**Three-phase motor, 11 kW, with feet and flange**

**Who needs it, and why**
- Builders of pumps, fans and gearboxes need a four-pole cage induction motor that stands on its own feet and centres the driven machine on a flange.
- It must replace any standard motor of its frame size without rework.

**Performance**
- 11 kW continuous, at 400 V delta, 50 Hz; reconnectable to 690 V star and for star-delta starting
- At least 1,440 rpm at full load, in either direction
- Starting torque at least 1.6 times rated
- Winding temperature rise at most 80 K in 40 °C air
- Belt pull of 2,500 N at the middle of the shaft end; bearing life (L10) at least 20,000 h

**Standard interfaces**
- Flange FF300: rim 350 mm, spigot 250 x 5, four 18.5 holes on 300 at 45 degrees
- Feet 160M: axis height 160 +0/-0.5, holes 14.5 on 254 (across) x 210, first row 108 from the shaft shoulder
- Shaft end 42 k6 x 110, key 12 x 8, M16 end thread; shoulder level with the flange face

**Size and mass**
- At most 660 mm long with the shaft, and 490 mm from lowest to highest point
- No wider than the flange
- At most 145 kg

**Site and service**
- Dust and water jets, IP55
- Moving parts guarded to ISO 13857 and IEC 60034-5
- Supply cable of 18 to 25 mm, entering from any of four sides; room for a second
- Regreasing without dismantling
- Can be lifted by crane

**Volume and supply**
- 6,000 a year
- We machine, press, weld, wind, assemble and test. Regular suppliers cover castings in iron, steel and light metals, forgings, extrusions, plastics, rubber, springs, heat treatment and coatings.

**Design reasoning**

**Fitting 11 kW under a 160 mm axis**

At about 1,460 rpm, 11 kW is 11,000 / 152.9 = 72 N m. I expect a peak of some 3.2 times that, so everything in the torque path must hold 230 N m.

Torque goes with bore squared times core length. I settle on a 170 mm bore and a core 160 long, which makes the motor 596 mm long. A slim core of 140 bore would need 160 x (170/140)² = 236 mm, and the motor would grow to 672, over the limit. A 190 bore fails the other way. With the same 45 mm of slot and yoke, 7 mm of frame and 15 mm of fin, it reaches 162 mm below the axis, past the soles of the feet.

The stator has 36 slots and 168 turns a phase. Flux per pole is 0.94 x 400 / (4.44 x 50 x 168 x 0.96) = 10.5 mWb, or about 0.77 T peak in the gap. Phase current is 12.1 A in two wires of 1.32 mm, which is 4.4 A/mm².

For the rotor cage I take die-cast A380. It conducts less than half as well as pure aluminium, so I give the 46 bars twice the section, 119 mm² each. They are 33 mm deep, against a skin depth near 20 mm at 50 Hz, so their resistance rises at standstill and helps the start. The bars are skewed by one stator slot.

**Holding half a millimetre of air gap**

The radial gap is 0.5 mm, so the whole chain from stator to bearing must be concentric. The frame carries the stator and two end shields on bored seats. The shields' 262 mm registers are a JS7/js6 transition fit, which at worst lets them sit about 0.02 mm off centre.

For the frame I weigh an aluminium extrusion against grey iron. Aluminium would be lighter, but it expands faster than the steel core. With both 40 K warmer, a 260 mm bore gains 0.11 mm on the core, more than the 0.096 mm shrink fit. Iron keeps its grip, and casting gives feet, lugs, fins and terminal neck in one piece. The mass limit leaves room for it.

The belt sets the bearings. It pulls 118.5 mm ahead of the drive-end bearing, and the bearings are 305 mm apart, so the front one carries 2,500 x 423.5 / 305 = 3,470 N, or about 3,650 N with the rotor's weight. A 6209 (33 kN) would last some 8,400 h there. A 6309 (53 kN) lasts (53 / 3.65)³ million turns, about 35,000 h. The 6209 does well at the fan end, where the belt leaves 2,500 x 118.5 / 305 = 970 N.

If both bearings were clamped, a warming shaft would press them against each other. So only the 6309 is fixed, between a shoulder of the flange shield and an inner cap 14 mm thick. The cap's plate stands 0.4 mm off the hub so that it truly clamps the ring. The 6209 slides, under 250 N from a wave washer.

The shaft is C45. Its most stressed section under the belt is the front circlip groove, 42.5 mm across: 2,500 x 105 mm gives 35 MPa nominal, or 140 with a notch factor of 4, and C45 bears some 200 in rotating bending.

**Heat, dust and fingers**

IP55 rules out blowing air through the windings, so about 1.3 kW of loss must leave through the frame. Barrel and fins offer roughly 0.6 m². Still air, at 10 W/m²K, would need over 200 K. Blown air at about 40 W/m²K needs some 55 K. So a fan sits on the rear of the shaft. Its blades are straight and radial, because the motor runs both ways, and a steel cowl turns the air along the fins.

Cowl slots 8 mm wide must stand 20 mm from the blades; they stand at 24. The open front edge is 83 mm from the fan, beyond the 80 mm test finger, but for its gap of 17 mm ISO 13857 asks 120 mm. So a bar cast on the rear shield runs round in that gap and leaves ways drawn just under 8 mm, for which 20 mm is enough; it stands 59 mm from the fan. It narrows the air's way by about a seventh. If the cooling fell as much, the frame would need 55 x 7/6 = 64 K.

Two-lip seals run in the outer bearing caps, with grease between the lips. Registers get sealant, and lid and box sit on closed-cell sponge, squeezed from 4 to 2.5 mm against metal stops. Two plugs at the bottom come out to drain condensate. The front grease nipple is on top of the shield, behind the flange; the rear one stands outside the cowl, on an 8 mm extension pipe that passes through a 10 mm hole. A plugged 30 mm hole for the grease gun would let a hand within 40 mm of the fan, where 120 mm is asked; the 10 mm hole needs 20 mm even when bare, and has 48. The pipe is unscrewed before the cowl comes off.

**Getting the wires out**

The terminal box with its lid reaches 263 mm from the axis. On the side it would overshoot the 175 mm half-width; on top it gives 438 mm of height, which is allowed. Its four screws stand on a 96 mm square, so the cable can enter from any side.

Each lead has 85 mm of free length in the neck under the box, which reaches in all four positions. A first nut on each stud holds the winding's lug, and a second holds link and supply, so the installer never disturbs the winding. The studs are 28 mm apart both ways, so the same links serve delta or star. There are two M32 entries, one with a gland for 18 to 25 mm cable, one plugged.

The neck takes the top of the frame from 91 to 211 mm behind the flange face. The lifting thread must therefore go behind it, at 256.

**Making it at 6,000 a year**

Frame, shields, caps and box are sand cast in iron, which asks for draft and for stock on every machined face. The frame's fins run parallel in four groups, so each group leaves its own outer core. Registers and stator seat are bored in one setting, and the soles are milled from that bore.

Core sheets are stamped and interlocked. The rotor stack keeps 0.3 mm of stock on bore and rim until its cage is cast, then is ground. The cowl is deep drawn and pierced from outside, so that the burr stands inside. The lid is die cast, the fan injection moulded round an aluminium bush, and the terminal board compression moulded round headed brass studs. Bearings, seals, grease fittings, keys, gland and fasteners are bought.

The shield bolts set one length. Between the flange's back and the front shield's bolting ears there are 49 mm, and an M10 x 35 bolt with its head needs 41.4, so it goes in from the side.

**Order of assembly**

Wind, lead out and varnish the stator, then shrink the hot frame over it and draw the leads up through a grommet. Shrink the rotor core on the shaft, grind and balance. Slide on the rear inner cap, then press on the bearings, the front one already clamped in its shield. Pass the rotor through the bore, bolt on both shields, then fit wave washer, outer caps and seals. Fan and cowl follow, then the rear grease pipe with its nipple, box gasket, box, board, links and lid. Test, then fit the nameplate and drive key.

**Against the brief**

- Power: 72 N m at 1,460 rpm is the design rating; to be tested. Both directions: met.
- Speed: about 350 W of estimated cage loss gives 3.1% slip, or 1,454 rpm; to be tested.
- Starting torque: estimated at 1.9 times rated; to be tested.
- Temperature rise: estimated at 65 K, or up to 74 K with the bar in the cowl's front gap as drawn. Each millimetre by which the bar is thickened for the guarding adds some 5 K; to be tested with the thicker bar in place. The 10 K that both add from frame to winding is a guess, to be worked out before release.
- Bearing life: met by calculation, about 35,000 h at the more loaded bearing, where 20,000 are asked.
- Flange, feet and shaft end: met; the axis is made to 159.75 mm, within 159.5 to 160.
- Size: met, 596 of 660 mm long, 350 of 350 wide, 438 of 490 high.
- Mass: met, 129 of 145 kg.
- IP55: to be tested. Guarding of the fan: met at the grille, which stands at 24 mm, and at the hole for the grease pipe, at 48, as 20 is enough. Not shown for the front gap: the ways past the bar are drawn at 7.5 and 7.6 mm, and casting tolerance and the cowl's 0.4 mm of play can take them over 8. Then 80 mm is asked, and the bar stands at 59, so it must be thickened. The installer guards the coupling.
- Star or delta, four-way entry, second cable, regreasing: met; for entry from the rear the eyebolt must come out.
- Lifting: met with three sling legs and an M12 eyebolt, which isn't supplied; it carries 340 kg upright. The eye is some 55 mm behind the centre of mass, so on it alone the motor hangs about 15 degrees shaft down. Legs to both top flange holes level it.

Three more weak spots stay open until the buyer answers. The flange reaches 15 mm below the feet, so the base must clear it. The shield bolts stand right behind the flange holes, so a tapped mating flange takes M16 studs and nuts, not long bolts. If the buyer must have bolts, the shield bolts have to move. Efficiency comes to about 11 / 12.3 = 89%, below the 91.4% of class IE3, which closes markets that demand that class. To sell there, cage, core and winding must be designed anew.

design.py (build123d, millimetres) builds the pieces and their assembly, and ends with product, the parts list, where each made piece names the folder of its shop programs. Part 1 of 2:

FILE: design.py
"""Three-phase cage motor, IEC 160M, four poles, 11 kW, foot and flange mounted (IM B35)."""

import functools
import math

from build123d import *


# Pieces on the motor's axis are built about z, with y up; lengths along it count from the flange's seat.
STANDING = (Align.CENTER, Align.CENTER, Align.MIN)
HANGING = (Align.CENTER, Align.CENTER, Align.MAX)
DRAFT = 1.5
EDGE_BREAK = 0.5  # on the cut edges that a hand meets

# Flange FF300 and feet, IEC 60072
FLANGE_R, FLANGE_T, FLANGE_CIRCLE_R, FLANGE_HOLE = 175, 13, 150, 18.5
SPIGOT_R, SPIGOT_H, MOUTH_R, MOUTH_DEPTH = 125, 5, 118.5, 3
AXIS_H, FOOT_A, FOOT_B, FOOT_C, FOOT_HOLE = 160, 254, 210, 108, 14.5
SOLE_H = AXIS_H - 0.25  # the middle of the standard's +0/-0.5
FOOT_IN, FOOT_OUT, FOOT_T, FOOT_L, WEB_END, GUSSET_T = 92, 158, 23, 256, 320, 16
FOOT_HOLES = [(side * FOOT_A / 2, FOOT_C + k * FOOT_B) for side in (-1, 1) for k in (0, 1)]
FOOT_EARTH_AT = (-123, 159)
HOLLOW_IN, HOLLOW_OUT, HOLLOW_H = 106, 144, 10
WEB_OUT, WEB_TOP, GUSSET_OUT, GUSSET_TOP = 108, (83, -102), 141, (98, -88)
BOLT_PAD = (48, 26)

# Frame
FRONT, BACK, FRAME_R = 74, 346, 137
MIDDLE = (FRONT + BACK) / 2
REGISTER_R, REGISTER_L, CAST_BORE_R = 131, 7, 127.5  # a transition fit: the bolts draw the shields home
LUG_SQUARE, LUG_R, LUG_L, BOLT_CIRCLE_R = 234, 154, 24, 141
LUG_NOTCH = [(LUG_R - 2.5, FRONT), (LUG_R + 1, FRONT), (LUG_R + 1, FRONT + 3), (LUG_R - 2.5, FRONT + 3)]  # a lever goes in here to lift the shield
REAR_LUG_R = LUG_R - 1.5  # as cast, they stay clear of the cowl
FIN_PITCH, FIN_ROOT, FIN_TIP, FIN_RUN = 14.5, 5.5, 3.6, 13
FIN_REACH = (152, 151.5, 150, 148, 145, 138)  # from the middle of a group outward
FIN_L, SHORT_FIN_L, FIN_BEHIND_NECK, FIN_BEHIND_BOSS = 230, 168, 241, 293
NECK_AT, NECK_L, NECK_W, NECK_TOP, NECK_DEPTH, NECK_WALL = 151, 120, 130, 167, 55, 8
NECK_OPENING = (NECK_L - 2 * NECK_WALL, NECK_L - 2 * NECK_WALL, 22, 6)  # square, so that the box seats four ways round
LEAD_WINDOW_AT, LEAD_WINDOW, LEAD_WINDOW_R = 114, (64, 26), 10
DRAINS = (FRONT + 21, BACK - 21)  # for condensate, M8 x 1
EYE_AT, EYE_BOSS_R = 256, 15
EYE_TOP, EYE_THREAD = 162, 22  # takes a DIN 580 M12 eyebolt, 20.5 long
NECK_THREAD, DRILL_PAST, RIVET_D, RIVET_DRILL = 14, 3, 2, 7
PAD_FROM, PAD_TO, PAD_FACE = 168, 278, 143
PLATE_AT, PLATE_L, PLATE_W, PLATE_T, RIVET_IN, RIVET_HOLE = 228, 90, 48, 0.8, 3, 2.3

# Bearings (6309 at the drive end, 6209 at the fan end), seals DIN 3760 and caps
BEARINGS = {6309: (50, 25, 31.3, 8.7), 6209: (42.5, 19, 28.9, 6)}  # outer radius, width, radii of inner ring and balls
(DRIVE_BEARING_R, DRIVE_BEARING_W), (BEARING_R, BEARING_W) = BEARINGS[6309][:2], BEARINGS[6209][:2]
FRONT_BEARING, REAR_BEARING, WAVE_R, WAVE_H = 51, 359, 37, 5
SEAL_R, SEAL_W, SEAL_GRIP = 31, 8, 0.4  # the shaft spreads the seal's lip
CAP_SEAT, CAP_R, CAP_T, CAP_EAR_R, NOSE_R, NOSE_H = 35, 50, 9, 8, 35.5, 29  # a cap's bolts stand on its rim
SEAL_FLOOR = SEAL_W + 0.5 - NOSE_H
CAP_PLAY, CAP_SPIGOT_H, CAP_ROOM_R, CAP_THREAD, CAP_DRILL = 0.03, 5, 38, 11, 13
INNER_CAP_T, INNER_CAP_H, INNER_CAP_BORE_R = 10, 22, 27.5
DRIVE_CAP_R, DRIVE_CAP_ROOM_R, DRIVE_CAP_GAP = 60, 43, 0.4  # the gap lets this cap clamp the 6309 against its shoulder
DRIVE_CAP_T, DRIVE_CAP_H = 14, 27  # it bears the full preload of its bolts across that gap

# Shields
SHIELD_R, SHIELD_WALL, SHIELD_RIM, HUB_R = 128, 7, 5, 59
FRONT_EAR_T, REAR_EAR_T, DISH_FLOOR, RIB_ANGLE, RIB_T, RIB_R = 12, 17, 44, 30, 7, 160
EAR_BREAK = [(LUG_R - EDGE_BREAK, FRONT), (LUG_R + 1, FRONT - EDGE_BREAK - 1)]  # where the lever's notch lays the ears' seats open
DRIVE_HUB_R = DRIVE_CAP_R + CAP_EAR_R
FRONT_HUB = (CAP_SEAT, FRONT_BEARING + DRIVE_BEARING_W + CAP_SPIGOT_H - DRIVE_CAP_GAP)
REAR_HUB = (REAR_BEARING - CAP_SPIGOT_H - 1, REAR_BEARING + BEARING_W + WAVE_H + CAP_SPIGOT_H)  # this bearing slides
REAR_FLOOR, EAR_SEAT_R, REAR_RIBS, REAR_RIB_R, REAR_RIB = 380, 130, 6, 84, (58, 6)
FINGER_BAR_R, FINGER_BAR_Z = (141.8, 146.8), (BACK + 10.5, BACK + 15.5)  # it leaves no way over 8 wide between shield and cowl
FINGER_STAY_R, FINGER_STAY = 135, (18, 6)

# Grease goes in by a nipple on top and out by a relief valve below, through the room between bearing and seal
DUCT_ANGLES, DUCT_THREAD, DUCT_RIB_W, DUCT_RIB_H = (90, 300), 8, 17, 6.5
FRONT_DUCT, REAR_DUCT = (44.5, 5, 87.5), (381, 0, 85)  # where it meets the bore, its lean and its length
GREASE_PIPE = (30.5, 39.5)  # underside and top of its head, which stands outside the cowl

# Stator and rotor
CORE_L, STATOR_R, STATOR_BORE_R, AIR_GAP, STATOR_FIT = 160, 130, 85, 0.5, 0.048
CORE_FROM, CORE_TO = MIDDLE - CORE_L / 2, MIDDLE + CORE_L / 2
SLOTS, TOOTH_W, SLOT_MOUTH, TIP_R, LINER_R, WEDGE_R, SLOT_R, SLOT_FILLET = 36, 7.4, 3.6, 86, 87.3, 88.5, 107, 2.3
WEDGE_LEG_R, WEDGE_LEG_T = 90.5, 0.6
LINER_T, LINER_L, COIL_END, COIL_END_R = 0.3, 170, 54, (91, 117)
ROTOR_R = STATOR_BORE_R - AIR_GAP
# Bars and rings have twice the section that aluminium 99.7 needs, and so give the rated slip in A380
BARS, BAR_R, BAR_W, SKEW = 46, (51, 84), (1.5, 5.7), 10
RING_R, RING_T, WAFTERS, WAFTER_R, WAFTER_H = (33, 84.2), 8, 13, 69, 17
ROTOR_STOCK = 0.3  # on bore and air-gap face, until the cage is cast

# Shaft: end to IEC 60072 with a DIN 6885 key and an M16 centre hole
END_R, END_L, END_CENTRE = 21, 110, 20
END_RELIEF, END_THREAD, END_DRILL = (17, 7), 36, 45  # a counterbore keeps the thread clear of the 60 degree seat
JOURNAL_R, JOURNAL_FIT, SHOULDER_R = 22.5, 0.005, 27
TRACK_R = JOURNAL_R - 0.05  # the bearings slide over the seals' tracks
CORE_SEAT_R, CORE_FIT, COLLAR_R, COLLAR_L = 27.5, 0.035, 29.5, 10
FAN_SEAT_R, FAN_FIT, FAN_AT, FAN_HUB_L, SHAFT_END, FAN_CENTRE, FAN_PILOT = 20, 0.02, 421, 32, 460, 8.5, (4, 8)
KEY_W, KEY_H, KEYWAY_DEPTH, KEY_AT, KEY_L, FAN_KEY_L = 12, 8, 5, -54, 100, 28
KEYWAY_W = KEY_W - 0.03  # P9: the keys are driven in
FAN_CLIP_AT = FAN_AT + FAN_HUB_L + 0.3
CLIP_T, GROOVE_W, GROOVE_DEPTH = 1.75, 1.85, 1.25  # DIN 471
GROOVES = [(JOURNAL_R, FRONT_BEARING - GROOVE_W), (JOURNAL_R, REAR_BEARING + BEARING_W), (FAN_SEAT_R, FAN_CLIP_AT)]
KEYWAYS = [(END_R, KEY_AT, KEY_L), (FAN_SEAT_R, FAN_AT + FAN_HUB_L / 2, FAN_KEY_L)]

# Fan and cowl
FAN_R, FAN_WALL, FAN_BLADES, FAN_BLADE_H, FAN_HUB_R, FAN_SLEEVE_L = 122, 3, 7, 42, 32.3, 22
BUSH_R, BUSH_KEYWAY_R, PULL_GROOVE_R, PULL_GROOVE = 29, 23.3, 26.5, (24, 29)
COWL_FROM, COWL_STEP, COWL_TO, COWL_STEP_IN, COWL_END_R = 338, 424, 486, 3, 143
COWL_T, COWL_PLAY = 2, 0.4
COWL_R = LUG_R + COWL_PLAY + COWL_T
COWL_SCREW_AT, COWL_HOLE, PIPE_HOLE = 355.5, 7, 10  # ISO 13857: a round hole of 10 stands over 20 from the fan
GRILLE_R, GRILLE_SLOT, GRILLE_BAR = 115, (8, 19), 3  # ISO 13857: slots 8 wide stand over 20 from the blades
ROLL_OVER = 0.25  # the punches enter from outside and round that edge of each slot; drawn as a chamfer

# Terminal box; its pieces are built with z up and x along the motor
BOX_L, BOX_W, BOX_H, BOX_FOOT, BOX_EAR_T, NOTCH_R = 144, 154, 76, 12, 12, 6
BOX_WALL, GLAND_WALL, BOX_FLOOR, BOX_WINDOW = 5, 11, 8, (68, 100)
BOX_SCREWS, LID_SCREWS = (96, 96), (132, 142)
GLAND_D, GLAND_PITCH, GLAND_H, GLAND_SEAT_D = 32, 56, 40, 44  # EN 60423 M32 x 1.5
GLAND_SEAT = BOX_W / 2 - 2.7
EARTH_AT, EARTH_BOSS_H, SCREW_SEAT_H, BOSS_R = (50, -24), 6, 1.5, 7  # spot-faced and left bare
GASKET_T, GASKET_GAP = 4, 2.5  # closed-cell sponge; pads under the box and bosses under the lid set the gap
BOX_PAD_D, LID_BOSS_D, BOX_GASKET_HOLE, LID_GASKET_HOLE = 11, 8.6, 11.4, 9
LID_GASKET, LID_OPENING = (BOX_L + 1, BOX_W + 1), (BOX_L - 2 * BOX_WALL, BOX_W - 2 * BOX_WALL, 18, 3)
LID_L, LID_W, LID_T, LID_SKIRT, LID_WALL, CROWN_H, CROWN_RUN = 154, 164, 4, 6, 3, 11, 6
BOARD_L, BOARD_W, BOARD_H, BOARD_EAR_T, BOARD_RIB_H, BOARD_SCREWS = 76, 52, 18, 6, 2.5, 90
STUD_PITCH, STUD_SEAT, STUD_L, STUD_COLLAR = 28, 20, 22, 7.5
ANCHOR_R, ANCHOR_NECK_R, ANCHOR_L, ANCHOR_GROOVE = 3.5, 3, 14, (-11.5, -9)
LINK_W, LINK_T = 13, 1.5
TAG_R, TAG_T, TAG_L, BARREL_R, BARREL_H, BARREL_L = 5.5, 0.8, 16, 2, 2.1, 5  # cable lug DIN 46234 6-2.5

# Stator leads: starts and finishes each run in one glass sleeve from the drive-side coil end up into the neck
TERMINALS = ("U1", "W2", "V1", "U2", "W1", "V2")  # IEC 60034-8, stud by stud; the starts lie on the glands' side
LEAD, LEAD_COLOURS, PHASE_AMPS = "2.5 mm2 silicone", {"U": "brown", "V": "black", "W": "grey"}, 12.1
LEAD_D, BUNDLE_D = 4, 9
JOINTS_AT, JOINT_ANGLE = (91, 99, 107), 70  # angles count from the top
LACING_AT, TIE_ANGLES = 106, (55, 35, 15)  # each tie passes between two coil sides
WINDOW_PASS, FORK = (LEAD_WINDOW_AT, 12, 134), (142, 8, 150)  # along the axis, beside it and above it
SLACK_BOWS = [((156, 22, 152), (138, 36, 146)), ((168, 18, 150), (164, 38, 144)), ((178, 8, 146), (192, 28, 146))]  # the slack lies in three nested bows
JOINT_RUN, TIE_RUN, WINDOW_RUN, LUG_RUN = 32, 42.5, 66, 41
NECK_RUN = 85  # it reaches in all four positions of the box, and lets a lug be lifted off its stud
GROMMET_WALL, GROMMET_LIP = 2, 1.5
SEAL_ROW, SEAL_HOLE = 43, 3.5  # the box gasket grips each lead below its lug

# Fasteners by their thread. Hexagons: across flats, bolt head, nut; washers: bore, outside, thickness
CLEARANCE = {5: 5.5, 6: 6.6, 10: 11}
TAP_DRILL = {5: 4.2, 6: 5, 8: 7, 10: 8.5, 12: 10.2, 16: 14, 32: 30.5}
HEXAGON = {5: (8, 3.5, 4.7), 6: (10, 4, 5.2), 10: (16, 6.4, 8.4)}
WASHER = {6: (6.4, 12, 1.6)}
CIRCLIP = {40: (6, 4.4), 45: (6.7, 4.7)}  # height of the lugs, width of the back
COPPER_WASHER = (6.2, 9.9, 1)  # DIN 7603 A; closes the holes of the rear cap bolts
SPRING_WASHER = {5: (5.1, 9.2, 1.2), 6: (6.1, 11.8, 1.6), 10: (10.2, 18.1, 2.2)}  # pressed flat, without their slit

flange_holes = PolarLocations(FLANGE_CIRCLE_R, 4, 45)
shield_bolts = PolarLocations(BOLT_CIRCLE_R, 4, 45)
cap_bolts, drive_cap_bolts = (PolarLocations(r, 3, 30) for r in (CAP_R, DRIVE_CAP_R))
box_screws = GridLocations(*BOX_SCREWS, 2, 2)
lid_screws = GridLocations(*LID_SCREWS, 2, 2)
board_screws = GridLocations(BOARD_SCREWS, 0, 2, 1)
studs = GridLocations(STUD_PITCH, STUD_PITCH, 3, 2)
lead_holes = GridLocations(STUD_PITCH, 2 * SEAL_ROW, 3, 2)
rivets = GridLocations(PLATE_L - 2 * RIVET_IN, PLATE_W - 2 * RIVET_IN, 2, 2)
neck_top = Plane((0, NECK_TOP, NECK_AT), x_dir=(0, 0, 1), z_dir=(0, 1, 0))
pad_face = Plane(Vector(-1, 1, 0).normalized() * PAD_FACE + (0, 0, PLATE_AT), x_dir=(0, 0, 1), z_dir=(-1, 1, 0))
gland_seats = [Plane((side * GLAND_PITCH / 2, -GLAND_SEAT, GLAND_H), x_dir=(1, 0, 0), z_dir=(0, -1, 0)) for side in (-1, 1)]


def radial(r, angle, z):
    """A plane that faces away from the axis."""
    out = Vector(math.cos(math.radians(angle)), math.sin(math.radians(angle)), 0)
    return Plane(out * r + (0, 0, z), x_dir=(0, 0, 1), z_dir=out)


def cowl_screws(r):
    return [radial(r, angle, COWL_SCREW_AT) for angle in range(45, 360, 90)]


def ducts(z, lean, length):
    """The mouths of a shield's two grease ducts."""
    return [Plane(radial(BEARING_R, angle, z).location * Rot(Y=lean) * Pos(Z=length)) for angle in DUCT_ANGLES]


def outline(*corners):
    """A face from corners (u, v), or (u, v, radius) where they are rounded."""
    with BuildSketch() as sketch:
        Polygon(*[c[:2] for c in corners], align=None)
        for u, v, radius in [c for c in corners if len(c) == 3]:
            fillet(sketch.vertices().sort_by_distance((u, v, 0))[0], radius)
    face = sketch.face()
    return face if face.normal_at().Z > 0 else -face


def revolved(*corners):
    """A solid of revolution about z from corners (r, z)."""
    with BuildPart() as body:
        with BuildSketch(Plane.XZ):
            add(outline(*corners))
        revolve(axis=Axis.Z)
    return body.part


def octagon(length, width, corner, radius=3):
    with BuildSketch() as sketch:
        Rectangle(length, width)
        chamfer(sketch.vertices(), corner)
        fillet(sketch.vertices(), radius)
    return sketch.sketch


def lug_outline(r=LUG_R):
    with BuildSketch() as sketch:
        Rectangle(LUG_SQUARE, LUG_SQUARE)
        Circle(r, mode=Mode.INTERSECT)
        fillet(sketch.vertices(), 6)
    return sketch.sketch


def fin(row, side, start, end):
    """A cooling fin that points along y; start and end are those of its tip."""
    offset = side * (row + 0.5) * FIN_PITCH
    root = math.sqrt(FRAME_R**2 - (abs(offset) + FIN_ROOT) ** 2) - 1
    taper, length = (FIN_ROOT - FIN_TIP) / 2, end - start
    with BuildPart() as blade:
        with Locations((offset, root, start - FIN_RUN)):
            Wedge(FIN_ROOT, FIN_REACH[row] - root, length + 2 * FIN_RUN, taper, FIN_RUN, taper + FIN_TIP, FIN_RUN + length, align=(Align.CENTER, Align.MIN, Align.MIN))
        fillet(blade.edges().filter_by(Axis.Z).group_by(Axis.Y)[-1], 1.5)
    return blade.part


def foot():
    """One foot with its web and gusset."""
    sole, hollow, top = -SOLE_H, HOLLOW_H - AXIS_H, FOOT_T - AXIS_H
    with BuildPart() as body:
        with BuildSketch(Plane.XY.offset(MIDDLE)):
            add(outline((FOOT_IN, sole), (HOLLOW_IN, sole), (HOLLOW_IN + 6, hollow, 3), (HOLLOW_OUT - 3, hollow, 3), (HOLLOW_OUT, sole), (FOOT_OUT, sole), (FOOT_OUT, top, 2), (FOOT_IN, top)))
        extrude(amount=FOOT_L / 2, both=True)
        with BuildSketch(Plane.XY.offset(MIDDLE - FOOT_L / 2)):
            add(outline((FOOT_IN, sole + 8), (WEB_OUT, top - 1), (WEB_OUT, top), (WEB_OUT - 5, top, 3), WEB_TOP, (WEB_TOP[0] - 14, WEB_TOP[1] - 10)))
        extrude(amount=WEB_END - MIDDLE + FOOT_L / 2)
        with BuildSketch(Plane.XY.offset(MIDDLE)):
            add(outline((WEB_OUT - 8, top - 1), (GUSSET_OUT, top - 1), GUSSET_TOP, (WEB_TOP[0] - 3, WEB_TOP[1])))
        extrude(amount=GUSSET_T / 2, both=True)
        fillet([edge for edge in body.edges(Select.NEW) if edge.is_interior and edge.center().X > FOOT_IN - 2 and abs(edge.center().Z - MIDDLE) > 1], 3)
        with BuildSketch(Plane.XZ.offset(SOLE_H)):  # bolt pads across the hollow of the sole
            with Locations(*FOOT_HOLES[2:]):
                Rectangle(*BOLT_PAD)
        extrude(amount=-HOLLOW_H - 1)
    return body.part


@functools.cache
def frame_body():
    """The frame before it is bored and drilled."""
    full, short = [(MIDDLE - length / 2, MIDDLE + length / 2) for length in (FIN_L, SHORT_FIN_L)]
    flank = [full] * 5 + [short]
    crown = [(FIN_BEHIND_NECK, full[1]), (FIN_BEHIND_BOSS, full[1])] + [(FIN_BEHIND_NECK, full[1])] * 3 + [short]
    belly = [short] + [full] * 3
    with BuildPart() as frame:
        with Locations((0, 0, MIDDLE)):
            Cylinder(FRAME_R, BACK - FRONT, rotation=(0, 0, -45))
        groups = ((0, crown), (90, flank), (180, belly), (270, flank))
        add([Rot(Z=turn) * fin(row, side, *ends) for turn, group in groups for row, ends in enumerate(group) for side in (-1, 1)])
        barrel = frame.faces().filter_by(GeomType.CYLINDER).sort_by(SortBy.AREA)[-1]
        fillet([edge for wire in barrel.inner_wires() for edge in wire.edges()], 2.5)
        with BuildSketch(neck_top):
            RectangleRounded(NECK_L, NECK_W, 4)
        extrude(amount=-NECK_DEPTH, taper=-1)
        fillet(frame.edges(Select.NEW), 3.5)
        for z, r in ((FRONT, LUG_R), (BACK - LUG_L, REAR_LUG_R)):
            with BuildSketch(Plane.XY.offset(z)):
                add(lug_outline(r))
        extrude(amount=LUG_L)
        add([foot(), mirror(foot(), Plane.YZ, mode=Mode.PRIVATE)])
        with Locations(radial(EYE_TOP, 90, EYE_AT)):  # boss for a lifting eye
            Cone(EYE_BOSS_R + 1, EYE_BOSS_R, EYE_TOP - STATOR_R, align=HANGING)
        inside = (len(FIN_REACH) - 0.5) * FIN_PITCH
        outside = PAD_FACE * math.sqrt(2) - inside
        with BuildSketch(Plane.XY.offset(PAD_FROM)):  # nameplate pad between the two corner fins
            add(outline((-inside, inside), (-inside, outside), (-outside, inside)))
        extrude(amount=PAD_TO - PAD_FROM)
        Cylinder(CAST_BORE_R, 2 * BACK + 2, mode=Mode.SUBTRACT)
        with BuildPart(mode=Mode.SUBTRACT):  # room for the leads
            with BuildSketch(neck_top):
                add(octagon(*NECK_OPENING))
            extrude(amount=-NECK_DEPTH, taper=1)
            Cylinder(FRAME_R, 2 * BACK, mode=Mode.SUBTRACT)
        with BuildSketch(radial(FRAME_R + 1, 90, LEAD_WINDOW_AT)):
            RectangleRounded(*LEAD_WINDOW[::-1], LEAD_WINDOW_R)
        extrude(amount=-20, mode=Mode.SUBTRACT)
    return frame.part


FRAME_BORE = [(REGISTER_R + 0.7, FRONT), (REGISTER_R, FRONT + 0.7), (REGISTER_R, CORE_FROM - 4), (STATOR_R, CORE_FROM), (STATOR_R, CORE_TO), (CAST_BORE_R - 1, CORE_TO),
              (CAST_BORE_R - 1, BACK - REGISTER_L - 1), (REGISTER_R, BACK - REGISTER_L - 1), (REGISTER_R, BACK - 0.7), (REGISTER_R + 0.7, BACK)]


def drilling(d, depth, point=118):
    """The room that a drill leaves below z = 0."""
    return revolved((0, 0), (d / 2, 0), (d / 2, -depth), (0, -depth - d / 2 / math.tan(math.radians(point / 2))))


def tapped(thread, length, depth):
    """A blind thread below z = 0, with its core hole."""
    with BuildPart() as hole:
        Cylinder(thread / 2, length, align=HANGING)
        add(drilling(TAP_DRILL[thread], depth))
    return hole.part


def level_faces(body, *heights):
    """The frame's milled faces at these heights above the axis."""
    return [face for face in body.faces().filter_by(Plane.XZ) if min(abs(face.center().Y - y) for y in heights) < 0.001]


def make_frame():
    with BuildPart() as frame:
        add(frame_body())
        add([revolved((0, FRONT), *FRAME_BORE, (0, BACK)), revolved(*LUG_NOTCH)], mode=Mode.SUBTRACT)
        with Locations(*[radial(FRAME_R, 270, z) for z in DRAINS]):
            Hole(8 / 2, FRAME_R - CAST_BORE_R + 1)
        with BuildSketch(Plane.XY.offset(FRONT), Plane.XY.offset(BACK - LUG_L)):
            with shield_bolts:
                Circle(10 / 2)
        extrude(amount=LUG_L, mode=Mode.SUBTRACT)
        with BuildSketch(Plane.XZ.offset(SOLE_H)):
            with Locations(*FOOT_HOLES):
                Circle(FOOT_HOLE / 2)
            with Locations(FOOT_EARTH_AT):  # M5 for an outside earth lead
                Circle(5 / 2)
        extrude(amount=-FOOT_T, mode=Mode.SUBTRACT)
        chamfer([edge for face in level_faces(frame, -SOLE_H, NECK_TOP, EYE_TOP) for edge in face.edges()], EDGE_BREAK)
        for places, thread, length in ((neck_top * box_screws, 6, NECK_THREAD), ([radial(EYE_TOP, 90, EYE_AT)], 12, EYE_THREAD)):
            with Locations(*places):
                add(tapped(thread, length, length + DRILL_PAST), mode=Mode.SUBTRACT)
        with Locations(*(pad_face * rivets)):
            add(drilling(RIVET_D, RIVET_DRILL), mode=Mode.SUBTRACT)
    return frame.part


def flange_shield_body():
    """The flange shield before it is drilled."""
    room, rim, end = SHIELD_R - SHIELD_WALL, FRONT - SHIELD_RIM, FRONT + REGISTER_L
    with BuildPart() as shield:
        add(revolved((BEARING_R + 1, FRONT_HUB[0]), (HUB_R, FRONT_HUB[0]), (HUB_R + 2, FRONT_HUB[0] + 3), (MOUTH_R - 3.5, DISH_FLOOR, 12), (MOUTH_R - 2, MOUTH_DEPTH),
                     (MOUTH_R, MOUTH_DEPTH), (MOUTH_R, EDGE_BREAK - SPIGOT_H), (MOUTH_R + EDGE_BREAK, -SPIGOT_H), (SPIGOT_R - 1, -SPIGOT_H), (SPIGOT_R, 1 - SPIGOT_H), (SPIGOT_R, 0),
                     (FLANGE_R - 1, 0), (FLANGE_R, 1), (FLANGE_R, FLANGE_T - EDGE_BREAK), (FLANGE_R - EDGE_BREAK, FLANGE_T), (SHIELD_R, FLANGE_T, 5), (SHIELD_R, end), (room + 1.5, end), (room, DISH_FLOOR + 8, 8),
                     (DRIVE_HUB_R + 1, FRONT_HUB[0] + 12, 5), (DRIVE_HUB_R, FRONT_HUB[1]), (DRIVE_BEARING_R + 1, FRONT_HUB[1]), (DRIVE_BEARING_R, FRONT_HUB[1] - 1),
                     (DRIVE_BEARING_R, FRONT_BEARING), (BEARING_R, FRONT_BEARING), (BEARING_R, FRONT_HUB[0] + 1)))
        with BuildSketch(*[Plane.XZ.rotated((0, 0, turn + side * RIB_ANGLE)) for turn in (0, 180) for side in (-1, 1)]):
            add(outline((SHIELD_R - 2, FLANGE_T - 1), (RIB_R, FLANGE_T - 1), (FRAME_R - 1, rim + 1), (SHIELD_R - 2, rim + 1)))
        extrude(amount=RIB_T / 2, both=True)
        fillet(shield.edges(Select.NEW), 2.5)
        add(revolved((SHIELD_R - 1, rim - 2), (SHIELD_R + 2, rim), (FRAME_R, rim), (FRAME_R, FRONT), (REGISTER_R, FRONT), (REGISTER_R, end - 1), (REGISTER_R - 1, end), (SHIELD_R - 1, end)))
        with BuildSketch(Plane.XY.offset(FRONT)):
            add(lug_outline())
            Circle(SHIELD_R - 2, mode=Mode.SUBTRACT)
        extrude(amount=-FRONT_EAR_T)
        with Locations(*ducts(*FRONT_DUCT)):  # bosses and inner ribs for the grease ducts
            Cone(DUCT_RIB_W / 2, DUCT_RIB_W / 2 - 1, 6, align=HANGING)
        with BuildSketch(*[mouth.offset(-5) for mouth in ducts(*FRONT_DUCT)]):
            add(outline(*mirrored((-3, DUCT_RIB_W / 2), (DUCT_RIB_H + 1, DUCT_RIB_W / 2 - 2))))
        extrude(amount=DRIVE_CAP_R - SHIELD_R + 5)
    return shield.part


def make_flange_shield():
    with BuildPart() as shield:
        add(flange_shield_body())
        add(revolved(*EAR_BREAK, (LUG_R + 1, FRONT)), mode=Mode.SUBTRACT)
        for z, length, places, d in ((0, FLANGE_T, flange_holes, FLANGE_HOLE), (FRONT - FRONT_EAR_T, FRONT_EAR_T, shield_bolts, CLEARANCE[10])):
            with BuildSketch(Plane.XY.offset(z)):
                with places:
                    Circle(d / 2)
            extrude(amount=length, mode=Mode.SUBTRACT)
        with flange_holes:
            Cone(FLANGE_HOLE / 2 + EDGE_BREAK, FLANGE_HOLE / 2, EDGE_BREAK, align=STANDING, mode=Mode.SUBTRACT)
        with Locations(*[Pos(Z=FRONT_HUB[0]) * place * Rot(X=180) for place in cap_bolts], *(Pos(Z=FRONT_HUB[1]) * drive_cap_bolts)):
            add(tapped(6, CAP_THREAD, CAP_DRILL), mode=Mode.SUBTRACT)
        with Locations(*ducts(*FRONT_DUCT)):
            add(tapped(8, DUCT_THREAD, FRONT_DUCT[2] + 1), mode=Mode.SUBTRACT)
    return shield.part


def rear_shield_body():
    """The rear shield before it is drilled."""
    room, floor = SHIELD_R - SHIELD_WALL, REAR_FLOOR - SHIELD_WALL
    with BuildPart() as shield:
        with BuildSketch(Plane.XY.offset(BACK)):
            Rectangle(LUG_SQUARE, LUG_SQUARE)
        extrude(amount=REAR_EAR_T, taper=DRAFT)
        add(revolved((SHIELD_R - 3, BACK), (LUG_R, BACK), (LUG_R, BACK + REAR_EAR_T - 1), (LUG_R - 1, BACK + REAR_EAR_T), (SHIELD_R - 3, BACK + REAR_EAR_T)), mode=Mode.INTERSECT)
        add(revolved((BEARING_R + 1, REAR_HUB[0]), (HUB_R, REAR_HUB[0]), (HUB_R + 1, floor, 5), (room - 1, floor, 8), (room + 1.5, BACK - REGISTER_L),
                     (REGISTER_R - 1, BACK - REGISTER_L), (REGISTER_R, BACK - REGISTER_L + 1), (REGISTER_R, BACK), (FRAME_R, BACK),
                     (FRAME_R - 0.3, BACK + SHIELD_RIM), (SHIELD_R, BACK + SHIELD_RIM, 3), (SHIELD_R - 1, REAR_FLOOR, 14), (HUB_R + 0.5, REAR_FLOOR, 3), (HUB_R, REAR_HUB[1]),
                     (BEARING_R + 1, REAR_HUB[1]), (BEARING_R, REAR_HUB[1] - 1), (BEARING_R, REAR_HUB[0] + 1)))
        (inner, outer), (low, high) = FINGER_BAR_R, FINGER_BAR_Z
        add(revolved((inner, low), (outer, low), (outer - 0.2, high, 1), (inner + 0.2, high, 1)))  # bar that keeps fingers off the fan
        with BuildSketch(Plane.XY.offset(BACK + SHIELD_RIM - 1)):  # stays of the bar, midway between the ears
            with PolarLocations(FINGER_STAY_R, 4):
                Rectangle(*FINGER_STAY)
        extrude(amount=high - BACK - SHIELD_RIM, taper=DRAFT)
        with BuildSketch(Plane.XY.offset(REAR_FLOOR - 1)):  # ribs
            with PolarLocations(REAR_RIB_R, REAR_RIBS):
                SlotOverall(*REAR_RIB)
        extrude(amount=6.5, taper=3)
        with BuildPart():  # ribs for the grease ducts
            with BuildSketch(Plane.XY.offset(BACK + 1)):
                with Locations(*[Rot(Z=angle) * Pos(HUB_R - 4) for angle in DUCT_ANGLES]):
                    Rectangle(SHIELD_R - HUB_R + 4.4, DUCT_RIB_W, align=(Align.MIN, Align.CENTER))
            extrude(amount=REAR_DUCT[0] + DUCT_RIB_H - BACK - 1, taper=DRAFT)
            Cylinder(room + 2, 2 * (floor + 1), mode=Mode.SUBTRACT)
    return shield.part


def make_rear_shield():
    with BuildPart() as shield:
        add(rear_shield_body())
        with BuildSketch(Plane.XY.offset(BACK)):
            with shield_bolts:
                Circle(CLEARANCE[10] / 2)
            with cap_bolts:
                Circle(CLEARANCE[6] / 2)
        extrude(amount=REAR_HUB[1] - BACK, mode=Mode.SUBTRACT)
        with Locations(*cowl_screws(LUG_R)):
            Cylinder(6 / 2, LUG_R - BOLT_CIRCLE_R, align=HANGING, mode=Mode.SUBTRACT)
        with Locations(*[mouth.offset(1) for mouth in ducts(*REAR_DUCT)]):
            add(tapped(8, DUCT_THREAD + 1, REAR_DUCT[2] + 2), mode=Mode.SUBTRACT)
    return shield.part


def cap_flange(r, thickness):
    """The three-eared plate of a bearing cap, below its seat at z = 0."""
    with BuildPart() as plate:
        with BuildSketch() as shape:
            with Locations(Rot(Z=30)):
                Circle(r)
            with Locations(*[place * Rot(Z=180) for place in PolarLocations(r, 3, 30).local_locations]):
                Circle(CAP_EAR_R)
            fillet(shape.vertices(), 4)
        extrude(amount=-thickness)
        draft(plate.faces().filter_by(GeomType.CYLINDER), Plane.XY, -DRAFT)
    return plate.part


def cap_spigot(r):
    return revolved((0, 0), (r, 0), (r, CAP_SPIGOT_H - 0.5), (r - 0.5, CAP_SPIGOT_H), (0, CAP_SPIGOT_H))


def inner_cap_bore(room, height):
    return [(room, CAP_SPIGOT_H), (room, 0), (room - 3, -3), (INNER_CAP_BORE_R, -3), (INNER_CAP_BORE_R, 1 - height), (INNER_CAP_BORE_R + 1, -height)]


# Radius of plate and spigot, thickness, height and bore
OUTER_CAP = (CAP_R, BEARING_R - CAP_PLAY, CAP_T, NOSE_H,
             [(CAP_ROOM_R, CAP_SPIGOT_H), (CAP_ROOM_R, -1), (SEAL_R + 1, -7), (SEAL_R - 3, -14), (SEAL_R - 3, SEAL_FLOOR), (SEAL_R, SEAL_FLOOR), (SEAL_R, 1 - NOSE_H), (SEAL_R + 0.3, -NOSE_H)])
INNER_CAP = (CAP_R, BEARING_R - CAP_PLAY, INNER_CAP_T, INNER_CAP_H, inner_cap_bore(CAP_ROOM_R, INNER_CAP_H))
DRIVE_CAP = (DRIVE_CAP_R, DRIVE_BEARING_R - CAP_PLAY, DRIVE_CAP_T, DRIVE_CAP_H, inner_cap_bore(DRIVE_CAP_ROOM_R, DRIVE_CAP_H))


def cap_nose(thickness, height):
    return revolved((0, 1 - thickness), (NOSE_R + 8, 1 - thickness), (NOSE_R + 8, -thickness), (NOSE_R + 3.5, -thickness, 4), (NOSE_R, -height, 1.5), (0, -height))


def bearing_cap(r, spigot_r, thickness, height, bore, hole):
    with BuildPart() as cap:
        add([cap_flange(r, thickness), cap_nose(thickness, height), cap_spigot(spigot_r)])
        add(revolved((0, CAP_SPIGOT_H), *bore, (0, -height)), mode=Mode.SUBTRACT)
        with PolarLocations(r, 3, 30):
            Hole(hole / 2)
    return cap.part


def make_outer_cap():
    return bearing_cap(*OUTER_CAP, CLEARANCE[6])


def make_inner_cap():
    return bearing_cap(*INNER_CAP, 6)


def make_drive_inner_cap():
    return bearing_cap(*DRIVE_CAP, CLEARANCE[6])


def slot_half(r):
    """Half the width of a stator slot between parallel teeth."""
    return r * math.tan(math.pi / SLOTS) - TOOTH_W / 2 / math.cos(math.pi / SLOTS)


def slot_room(inset, start):
    """A slot's section from start outward, lying on the x axis."""
    side, end = inset / math.cos(math.pi / SLOTS), SLOT_R - inset
    return outline((start, side - slot_half(start)), (end, side - slot_half(end), SLOT_FILLET - inset), (end, slot_half(end) - side, SLOT_FILLET - inset), (start, slot_half(start) - side))


def mirrored(*corners):
    return [(u, -v) for u, v in corners] + list(reversed(corners))


# The wedge seats under the tooth tips, and the liner laps its flanks and legs by 3.
TIP_SLOPE = (LINER_R - TIP_R) / (slot_half(LINER_R) - SLOT_MOUTH / 2)
WEDGE_HOLLOW = [(r, slot_half(r) - LINER_T - WEDGE_LEG_T) for r in (WEDGE_LEG_R, WEDGE_R)]
WEDGE = mirrored((TIP_R, SLOT_MOUTH / 2), (LINER_R - TIP_SLOPE * (LINER_T + 0.02), slot_half(LINER_R) - LINER_T - 0.02), (WEDGE_LEG_R, slot_half(WEDGE_LEG_R) - LINER_T), *WEDGE_HOLLOW)


def make_stator_core(stock=0):
    with BuildSketch() as slot:
        add([slot_room(0, LINER_R), outline(*mirrored((TIP_R, SLOT_MOUTH / 2), (LINER_R, slot_half(LINER_R))))])
        with Locations((STATOR_BORE_R, 0)):
            Rectangle(3, SLOT_MOUTH)
    with BuildPart() as core:
        with BuildSketch():
            Circle(STATOR_R + STATOR_FIT + stock)
            Circle(STATOR_BORE_R, mode=Mode.SUBTRACT)
            with PolarLocations(0, SLOTS):
                add(slot.sketch, mode=Mode.SUBTRACT)
        extrude(amount=CORE_L / 2, both=True)
    return core.part


def make_slot_liner():
    with BuildPart() as liner:
        with BuildSketch():
            add(slot_room(0, LINER_R))
            add(slot_room(LINER_T, TIP_R), mode=Mode.SUBTRACT)
        extrude(amount=LINER_L / 2, both=True)
    return liner.part


def make_slot_wedge():
    with BuildPart() as wedge:
        with BuildSketch():
            add(outline(*WEDGE))
        extrude(amount=LINER_L / 2, both=True)
    return wedge.part


def make_winding():
    inner, outer = COIL_END_R
    start, end = LINER_L / 2 + 2, CORE_L / 2 + COIL_END
    with BuildSketch() as coil_side:
        add([slot_room(LINER_T, WEDGE_LEG_R), outline(*mirrored(*WEDGE_HOLLOW))])
    with BuildPart() as winding:
        with BuildSketch():
            with PolarLocations(0, SLOTS):
                add(coil_side.sketch)
        extrude(amount=start + 6, both=True)
        for side in (-1, 1):
            add(revolved((inner, side * start), (SLOT_R + 3, side * start, 2), (outer, side * (start + 14), 10), (outer, side * end, 11), (inner, side * end, 11)))
    return winding.part


@functools.cache
def rotor_bars():
    """The bars, skewed by one stator slot."""
    (inner, outer), (narrow, wide) = BAR_R, BAR_W
    section = outline((inner, -narrow / 2), (outer - 2.5, -wide / 2), (outer, -1), (outer, 1), (outer - 2.5, wide / 2), (inner, narrow / 2))
    bar = Solid.extrude_linear_with_rotation(Pos(Z=-CORE_L / 2) * section, (0, 0, -CORE_L / 2), (0, 0, CORE_L), SKEW)
    return [place * bar for place in PolarLocations(0, BARS)]


def make_rotor_core(stock=0):
    with BuildPart() as core:
        Cylinder(ROTOR_R + stock, CORE_L)
        Hole(CORE_SEAT_R - stock)
        add(rotor_bars(), mode=Mode.SUBTRACT)
    return core.part


def cage_end():
    """An end ring with its stirring blades and balancing pegs, on z = 0."""
    inner, outer = RING_R
    with BuildPart() as end:
        add(revolved((inner, 0), (outer, 0), (outer - 0.3, RING_T, 1), (inner + 0.5, RING_T, 1)))
        with BuildSketch(Plane.XY.offset(RING_T)):
            with PolarLocations(WAFTER_R, WAFTERS):
                SlotOverall(22, 4.4)
        extrude(amount=WAFTER_H, taper=2)
        with Locations((0, 0, RING_T)), PolarLocations(WAFTER_R, WAFTERS, 180 / WAFTERS):
            Cone(3, 2.5, 9, align=STANDING)
    return end.part


def make_cage():
    with BuildPart() as cage:
        add([Pos(Z=CORE_L / 2) * cage_end(), Rot(X=180) * Pos(Z=CORE_L / 2) * cage_end(), *rotor_bars()])
    return cage.part


def shaft_steps(stock=0):
    """The shaft's outline from the drive end to the collar, and from the fan end to the collar; stock lies on the ground seats."""
    end, journal, seat, fan_seat = (r + stock for r in (END_R + JOURNAL_FIT, JOURNAL_R + JOURNAL_FIT, CORE_SEAT_R + CORE_FIT, FAN_SEAT_R + FAN_FIT))
    track = journal if stock else TRACK_R
    inside, front_groove, rear_groove = FRONT_BEARING + DRIVE_BEARING_W, FRONT_BEARING - GROOVE_W / 2, REAR_BEARING + BEARING_W + GROOVE_W / 2
    drive = [(end - 1, -END_L), (end, 1 - END_L), (end, 0), (track - 0.2, 0), (track, 0.6), (track, front_groove), (journal, front_groove), (journal, inside),
             (SHOULDER_R - 0.5, inside), (SHOULDER_R, inside + 0.5), (SHOULDER_R, CORE_FROM - 6), (seat, CORE_FROM - 2), (seat, CORE_TO), (COLLAR_R, CORE_TO)]
    fan = [(fan_seat - 1, SHAFT_END), (fan_seat, SHAFT_END - 1), (fan_seat, FAN_AT), (track - 0.7, FAN_AT), (track, FAN_AT - 2), (track, rear_groove), (journal, rear_groove), (journal, REAR_BEARING),
           (SHOULDER_R - 0.5, REAR_BEARING), (SHOULDER_R, REAR_BEARING - 0.5), (SHOULDER_R, CORE_TO + COLLAR_L + 3), (COLLAR_R, CORE_TO + COLLAR_L)]
    return drive, fan


def make_shaft():
    drive, fan = shaft_steps()
    with BuildPart() as shaft:
        add(revolved((0, -END_L), *drive, *fan[::-1], (0, SHAFT_END)))
        for r, z in GROOVES:
            add(revolved((r - GROOVE_DEPTH, z), (r + 1, z), (r + 1, z + GROOVE_W), (r - GROOVE_DEPTH, z + GROOVE_W)), mode=Mode.SUBTRACT)
        for r, z, length in KEYWAYS:
            with BuildSketch(radial(r - KEYWAY_DEPTH, 90, z)):
                SlotOverall(length, KEYWAY_W)
            extrude(amount=KEY_H, mode=Mode.SUBTRACT)
        with Locations(Plane((0, 0, -END_L), z_dir=(0, 0, -1))):
            add([drilling(END_CENTRE, 0.001, 60), drilling(*END_RELIEF), tapped(16, END_THREAD, END_DRILL)], mode=Mode.SUBTRACT)
        with Locations((0, 0, SHAFT_END)):  # centre hole DIN 332 A
            add([drilling(FAN_CENTRE, 0.001, 60), drilling(*FAN_PILOT)], mode=Mode.SUBTRACT)
    return shaft.part


def make_fan_bush():
    """Knurled where the fan is moulded over it; keyway to DIN 6885, and a groove for a puller."""
    low, high = PULL_GROOVE
    with BuildPart() as bush:
        add(revolved((FAN_SEAT_R + 0.5, 0), (BUSH_R, 0), (BUSH_R, low), (PULL_GROOVE_R, low), (PULL_GROOVE_R, high), (BUSH_R, high), (BUSH_R, FAN_HUB_L - 0.5), (BUSH_R - 0.5, FAN_HUB_L),
                     (FAN_SEAT_R, FAN_HUB_L), (FAN_SEAT_R, 0.5)))
        Box(BUSH_KEYWAY_R, KEY_W, FAN_HUB_L, align=(Align.MIN, Align.CENTER, Align.MIN), mode=Mode.SUBTRACT)
    return bush.part


def make_fan():
    root = BUSH_R + 1
    with BuildPart() as fan:
        with BuildSketch(Plane.XZ):  # straight blades blow either way round
            add(outline((root, 0), (FAN_R - 2, 0), (FAN_R - 4, FAN_BLADE_H - 8, 6), (65, FAN_BLADE_H, 20), (root, FAN_SLEEVE_L - 4)))
        blade = extrude(amount=FAN_WALL / 2, both=True, mode=Mode.PRIVATE)
        with BuildSketch(Plane.YZ):
            Trapezoid(FAN_WALL - 0.2, FAN_BLADE_H, 89.2, align=(Align.CENTER, Align.MIN))
        blade &= extrude(amount=FAN_R, mode=Mode.PRIVATE)
        Cone(FAN_R, FAN_R - 0.1, FAN_WALL, align=STANDING)
        Cone(FAN_HUB_R, FAN_HUB_R - 0.4, FAN_SLEEVE_L, align=STANDING)
        with PolarLocations(0, FAN_BLADES, -90):
            add(blade)
        Hole(BUSH_R)
    return fan.part


def cowl_form(inset, start=COWL_FROM):
    """All that lies within the cowl's outer skin, or within its inner skin if inset by the sheet."""
    r, end = COWL_R - inset, COWL_TO - inset
    return revolved((0, start), (r, start), (r, COWL_STEP - 0.35 * inset, 5 - inset), (r - COWL_STEP_IN, COWL_STEP + 4 - 0.42 * inset, 4 + inset), (COWL_END_R - 0.85 * inset, end, 10 - inset), (0, end))


def grille():
    pitches = [size + GRILLE_BAR for size in GRILLE_SLOT]
    places = GridLocations(*pitches, *[2 * (GRILLE_R // pitch) + 1 for pitch in pitches]).local_locations
    return [(p.position.X, p.position.Y) for p in places if p.position.length < GRILLE_R]


def make_cowl():
    with BuildPart() as slot:
        Box(*[size + 2 * ROLL_OVER for size in GRILLE_SLOT], 2 * ROLL_OVER)
        chamfer(slot.edges().group_by(Axis.Z)[0], ROLL_OVER)
        Box(*GRILLE_SLOT, 2 * COWL_T, align=HANGING)
    with BuildPart() as cowl:
        add(cowl_form(0))
        add(cowl_form(COWL_T), mode=Mode.SUBTRACT)
        chamfer(cowl.edges().group_by(Axis.Z)[0], EDGE_BREAK)
        with Locations(*cowl_screws(COWL_R)):
            Hole(COWL_HOLE / 2, 5)
        with Locations(radial(COWL_R, 90, REAR_DUCT[0])):  # for the grease pipe
            Hole(PIPE_HOLE / 2, 5)
        with Locations(*[(x, y, COWL_TO) for x, y in grille()]):
            add(slot.part, mode=Mode.SUBTRACT)
    return cowl.part


def make_nameplate():
    with BuildPart() as plate:
        with BuildSketch():
            RectangleRounded(PLATE_L, PLATE_W, 1)
            with rivets:
                Circle(RIVET_HOLE / 2, mode=Mode.SUBTRACT)
        extrude(amount=PLATE_T)
    return plate.part


def box_opening(inset=0, corner=18):
    """The box's room at its rim; the wall that takes the glands is thicker."""
    return Pos(Y=(GLAND_WALL - BOX_WALL) / 2) * octagon(BOX_L - 2 * (BOX_WALL + inset), BOX_W - BOX_WALL - GLAND_WALL - 2 * inset, corner)


def terminal_box_body():
    """The terminal box before it is drilled."""
    with BuildPart() as box:
        for z, length, width in ((0, NECK_L, NECK_W), (BOX_FOOT, BOX_L - 2.4, BOX_W - 2.4), (BOX_H, BOX_L, BOX_W)):
            with BuildSketch(Plane.XY.offset(z)):
                RectangleRounded(length, width, 4)
        loft(ruled=True)
        with BuildSketch(Plane.XY.offset(BOX_H - BOX_EAR_T)):  # notches under the lid screws
            with GridLocations(LID_SCREWS[0] + 2 * NOTCH_R, LID_SCREWS[1] + 2 * NOTCH_R, 2, 2):
                RectangleRounded(4 * NOTCH_R, 4 * NOTCH_R, NOTCH_R)
        extrude(amount=-BOX_H, taper=-1.1, mode=Mode.SUBTRACT)
        for z, inset, corner in ((BOX_FLOOR, 8, 10), (BOX_FLOOR + 8, 1.7, 17), (BOX_H, 0, 18)):
            with BuildSketch(Plane.XY.offset(z)):
                add(box_opening(inset, corner))
        loft(ruled=True, mode=Mode.SUBTRACT)
        for places, height in ((Locations(EARTH_AT), EARTH_BOSS_H), (box_screws, SCREW_SEAT_H)):
            with Locations(*(Pos(Z=BOX_FLOOR) * places)):
                Cone(BOSS_R + 0.1 * height, BOSS_R, height, align=STANDING)
        with BuildSketch():
            RectangleRounded(*BOX_WINDOW, 8)
        extrude(amount=BOX_FLOOR, taper=-2, mode=Mode.SUBTRACT)
    return box.part


def make_terminal_box():
    with BuildPart() as box:
        add(terminal_box_body())
        with box_screws:  # these pads also earth the frame to the box
            Cylinder(BOX_PAD_D / 2, GASKET_GAP, align=HANGING)
        with BuildSketch():
            for places, d in ((box_screws, CLEARANCE[6]), (board_screws, 5), (Locations(EARTH_AT), 6)):
                with places:
                    Circle(d / 2)
        extrude(amount=BOX_FLOOR + EARTH_BOSS_H, both=True, mode=Mode.SUBTRACT)
        with Locations(*(Pos(Z=BOX_H) * lid_screws)):
            Hole(5 / 2, BOX_EAR_T + 0.5)
        with Locations(*gland_seats):
            Hole(GLAND_D / 2, GLAND_WALL + 3)
            Cylinder(GLAND_SEAT_D / 2, 3, align=STANDING, mode=Mode.SUBTRACT)
    return box.part


def crown(z, inset):
    """The outline of the lid's raised centre."""
    return Pos(Z=z) * octagon(LID_L - 12 - 2 * inset, LID_W - 12 - 2 * inset, 25 - inset / 2)


def lid_room():
    with BuildPart() as room:
        with BuildSketch(Plane.XY.offset(-LID_SKIRT)):
            RectangleRounded(LID_L - 2 * LID_WALL, LID_W - 2 * LID_WALL, 4)
        extrude(amount=LID_SKIRT, taper=4)
        loft([crown(0, 4), crown(LID_T + CROWN_H - LID_WALL, CROWN_RUN + 2)], ruled=True)
        with lid_screws:
            Cone(LID_BOSS_D / 2 - 0.1, LID_BOSS_D / 2, GASKET_GAP, align=HANGING, mode=Mode.SUBTRACT)
    return room.part

def make_lid():
    with BuildPart() as lid:
        with BuildSketch(Plane.XY.offset(-LID_SKIRT)):
            RectangleRounded(LID_L, LID_W, 6)
        extrude(amount=LID_SKIRT + LID_T, taper=2)
        fillet(lid.edges().group_by(Axis.Z)[-1], 1)
        loft([crown(LID_T, 0), crown(LID_T + CROWN_H, CROWN_RUN)], ruled=True)
        add(lid_room(), mode=Mode.SUBTRACT)
        with Locations(*(Pos(Z=-GASKET_GAP) * lid_screws)):
            Cone(CLEARANCE[5] / 2, CLEARANCE[5] / 2 + 0.5, GASKET_GAP + LID_T, align=STANDING, mode=Mode.SUBTRACT)
    return lid.part


def gasket(length, width, opening, screws, hole):
    with BuildPart() as sheet:
        with BuildSketch():
            RectangleRounded(length, width, 4)
            add(opening, mode=Mode.SUBTRACT)
            with screws:
                Circle(hole / 2, mode=Mode.SUBTRACT)
        extrude(amount=GASKET_T)
    return sheet.part


def make_box_gasket():
    """It shuts the box off from the winding, and keeps each lead clear of the edges of the box's window."""
    return gasket(NECK_L, NECK_W, lead_holes * Circle(SEAL_HOLE / 2), box_screws, BOX_GASKET_HOLE)


def make_lid_gasket():
    return gasket(*LID_GASKET, octagon(*LID_OPENING), lid_screws, LID_GASKET_HOLE)


def lead_window(offset):
    """The outline of the frame's window, grown by offset, as a prism that rises from the axis."""
    with BuildPart() as prism:
        with BuildSketch(radial(0, 90, 0)):
            RectangleRounded(*[size + 2 * offset for size in LEAD_WINDOW[::-1]], LEAD_WINDOW_R + offset)
        extrude(amount=NECK_TOP)
    return prism.part


def make_lead_grommet():
    """It covers the bored and cast edges of the frame's window; its lips follow the barrel."""
    with BuildPart() as grommet:
        Cylinder(FRAME_R + GROMMET_WALL, NECK_L)
        Hole(REGISTER_R - GROMMET_WALL)
        add(lead_window(GROMMET_LIP), mode=Mode.INTERSECT)
        add(lead_window(-GROMMET_WALL), mode=Mode.SUBTRACT)
        fillet(grommet.edges(Select.NEW), GROMMET_LIP)
        with BuildPart(mode=Mode.SUBTRACT):  # groove for the frame's wall
            Cylinder(FRAME_R, NECK_L)
            Hole(REGISTER_R)
            add(lead_window(0), mode=Mode.SUBTRACT)
    return grommet.part


def make_terminal_stud():
    """The lugs seat on its collar at z = 0; collar and groove lock it in the board."""
    with BuildPart() as stud:
        Cylinder(6 / 2, STUD_L, align=STANDING)
        with BuildSketch():
            RegularPolygon(HEXAGON[6][0] / 2, 6, major_radius=False)
        extrude(amount=-STUD_COLLAR)
        add(revolved((0, 0), (ANCHOR_R, 0), (ANCHOR_R, ANCHOR_GROOVE[1]), (ANCHOR_NECK_R, ANCHOR_GROOVE[1]), (ANCHOR_NECK_R, ANCHOR_GROOVE[0]),
                     (ANCHOR_R, ANCHOR_GROOVE[0]), (ANCHOR_R, -ANCHOR_L), (0, -ANCHOR_L)))
    return stud.part


def terminal_board_body():
    """The board as if no studs were moulded in."""
    with BuildPart() as board:
        with BuildSketch():
            RectangleRounded(BOARD_L, BOARD_W, 5)
        extrude(amount=BOARD_H, taper=DRAFT)
        with BuildSketch():
            SlotCenterToCenter(BOARD_SCREWS, 14)
        extrude(amount=BOARD_EAR_T, taper=DRAFT)
        with BuildSketch(Plane.XY.offset(BOARD_H)):  # creepage ribs between the phases; in star the links pass over them
            with GridLocations(STUD_PITCH, 0, 2, 1):
                SlotOverall(BOARD_W - 4, 3, rotation=90)
        extrude(amount=BOARD_RIB_H, taper=3)
        with BuildSketch():  # cored out between the studs
            with GridLocations(STUD_PITCH, 0, 2, 1):
                SlotOverall(BOARD_W - 10, 8, rotation=90)
            with GridLocations(STUD_PITCH, 0, 3, 1):
                SlotOverall(11, 8)
        extrude(amount=BOARD_H - BOARD_EAR_T, taper=DRAFT, mode=Mode.SUBTRACT)
        with board_screws:
            Cone(CLEARANCE[5] / 2 + 0.15, CLEARANCE[5] / 2, BOARD_EAR_T, align=STANDING, mode=Mode.SUBTRACT)
    return board.part


def make_terminal_board():
    with BuildPart() as board:
        add(terminal_board_body())
        with Locations(*(Pos(Z=STUD_SEAT) * studs)):
            add(make_terminal_stud(), mode=Mode.SUBTRACT)
    return board.part


def make_link():
    with BuildPart() as link:
        with BuildSketch():
            SlotCenterToCenter(STUD_PITCH, LINK_W)
            with GridLocations(STUD_PITCH, 0, 2, 1):
                Circle(CLEARANCE[6] / 2, mode=Mode.SUBTRACT)
        extrude(amount=LINK_T)
    return link.part


# Bought parts


def hexagon(flats, height):
    with BuildPart() as prism:
        with BuildSketch():
            RegularPolygon(flats / 2, 6, major_radius=False)
        extrude(amount=height)
        add(revolved((0, 0), (0.6 * flats, 0), (0.6 * flats, height - 0.06 * flats), (0.49 * flats, height), (0, height)), mode=Mode.INTERSECT)
    return prism.part


def shank(d, length):
    return revolved((0, 0), (d / 2, 0), (d / 2, 0.6 - length), (d / 2 - 0.6, -length), (0, -length))


def make_hex_bolt(d, length):
    with BuildPart() as bolt:
        add([hexagon(*HEXAGON[d][:2]), shank(d, length)])
    return bolt.part


def make_nut(d):
    with BuildPart() as nut:
        add(hexagon(HEXAGON[d][0], HEXAGON[d][2]))
        Hole(d / 2)
    return nut.part


def make_socket_screw(d, length, head, key):
    with BuildPart() as screw:
        Cylinder(head / 2, d, align=STANDING)
        add(shank(d, length))
        with BuildSketch(Plane.XY.offset(d)):
            RegularPolygon(key / 2, 6, major_radius=False)
        extrude(amount=-d / 2, mode=Mode.SUBTRACT)
    return screw.part


def make_pan_screw(length):
    with BuildPart() as screw:
        add([revolved((0, 0), (6, 0), (6, 4.6, 2.6), (0, 4.6)), shank(6, length)])
        with BuildSketch(Plane.XY.offset(4.6)):
            Rectangle(6.8, 1.3)
            Rectangle(1.3, 6.8)
        extrude(amount=-3, mode=Mode.SUBTRACT)
    return screw.part


def make_washer(bore, outside, thickness):
    with BuildPart() as ring:
        Cylinder(outside / 2, thickness, align=STANDING)
        Hole(bore / 2)
    return ring.part


def make_key(length):
    with BuildPart() as key:
        with BuildSketch():
            SlotOverall(length, KEY_W)
        extrude(amount=KEY_H)
        chamfer(key.edges().filter_by(Plane.XY), 0.5)
    return key.part


def make_circlip(shaft_r):
    inner, (lug, back) = shaft_r - GROOVE_DEPTH, CIRCLIP[2 * shaft_r]
    with BuildPart() as clip:
        with BuildSketch():
            with Locations((0, 0.2 * back)):
                Circle(inner + 0.8 * back)
            Rectangle(15.6, 2 * inner, align=(Align.CENTER, Align.MAX))
            Circle(inner + lug, mode=Mode.INTERSECT)
            Circle(inner, mode=Mode.SUBTRACT)
            Rectangle(5.6, 2 * inner, align=(Align.CENTER, Align.MAX), mode=Mode.SUBTRACT)
            with Locations((-5.3, -inner - 2.8), (5.3, -inner - 2.8)):
                Circle(2.5 / 2, mode=Mode.SUBTRACT)
        extrude(amount=CLIP_T)
    return clip.part
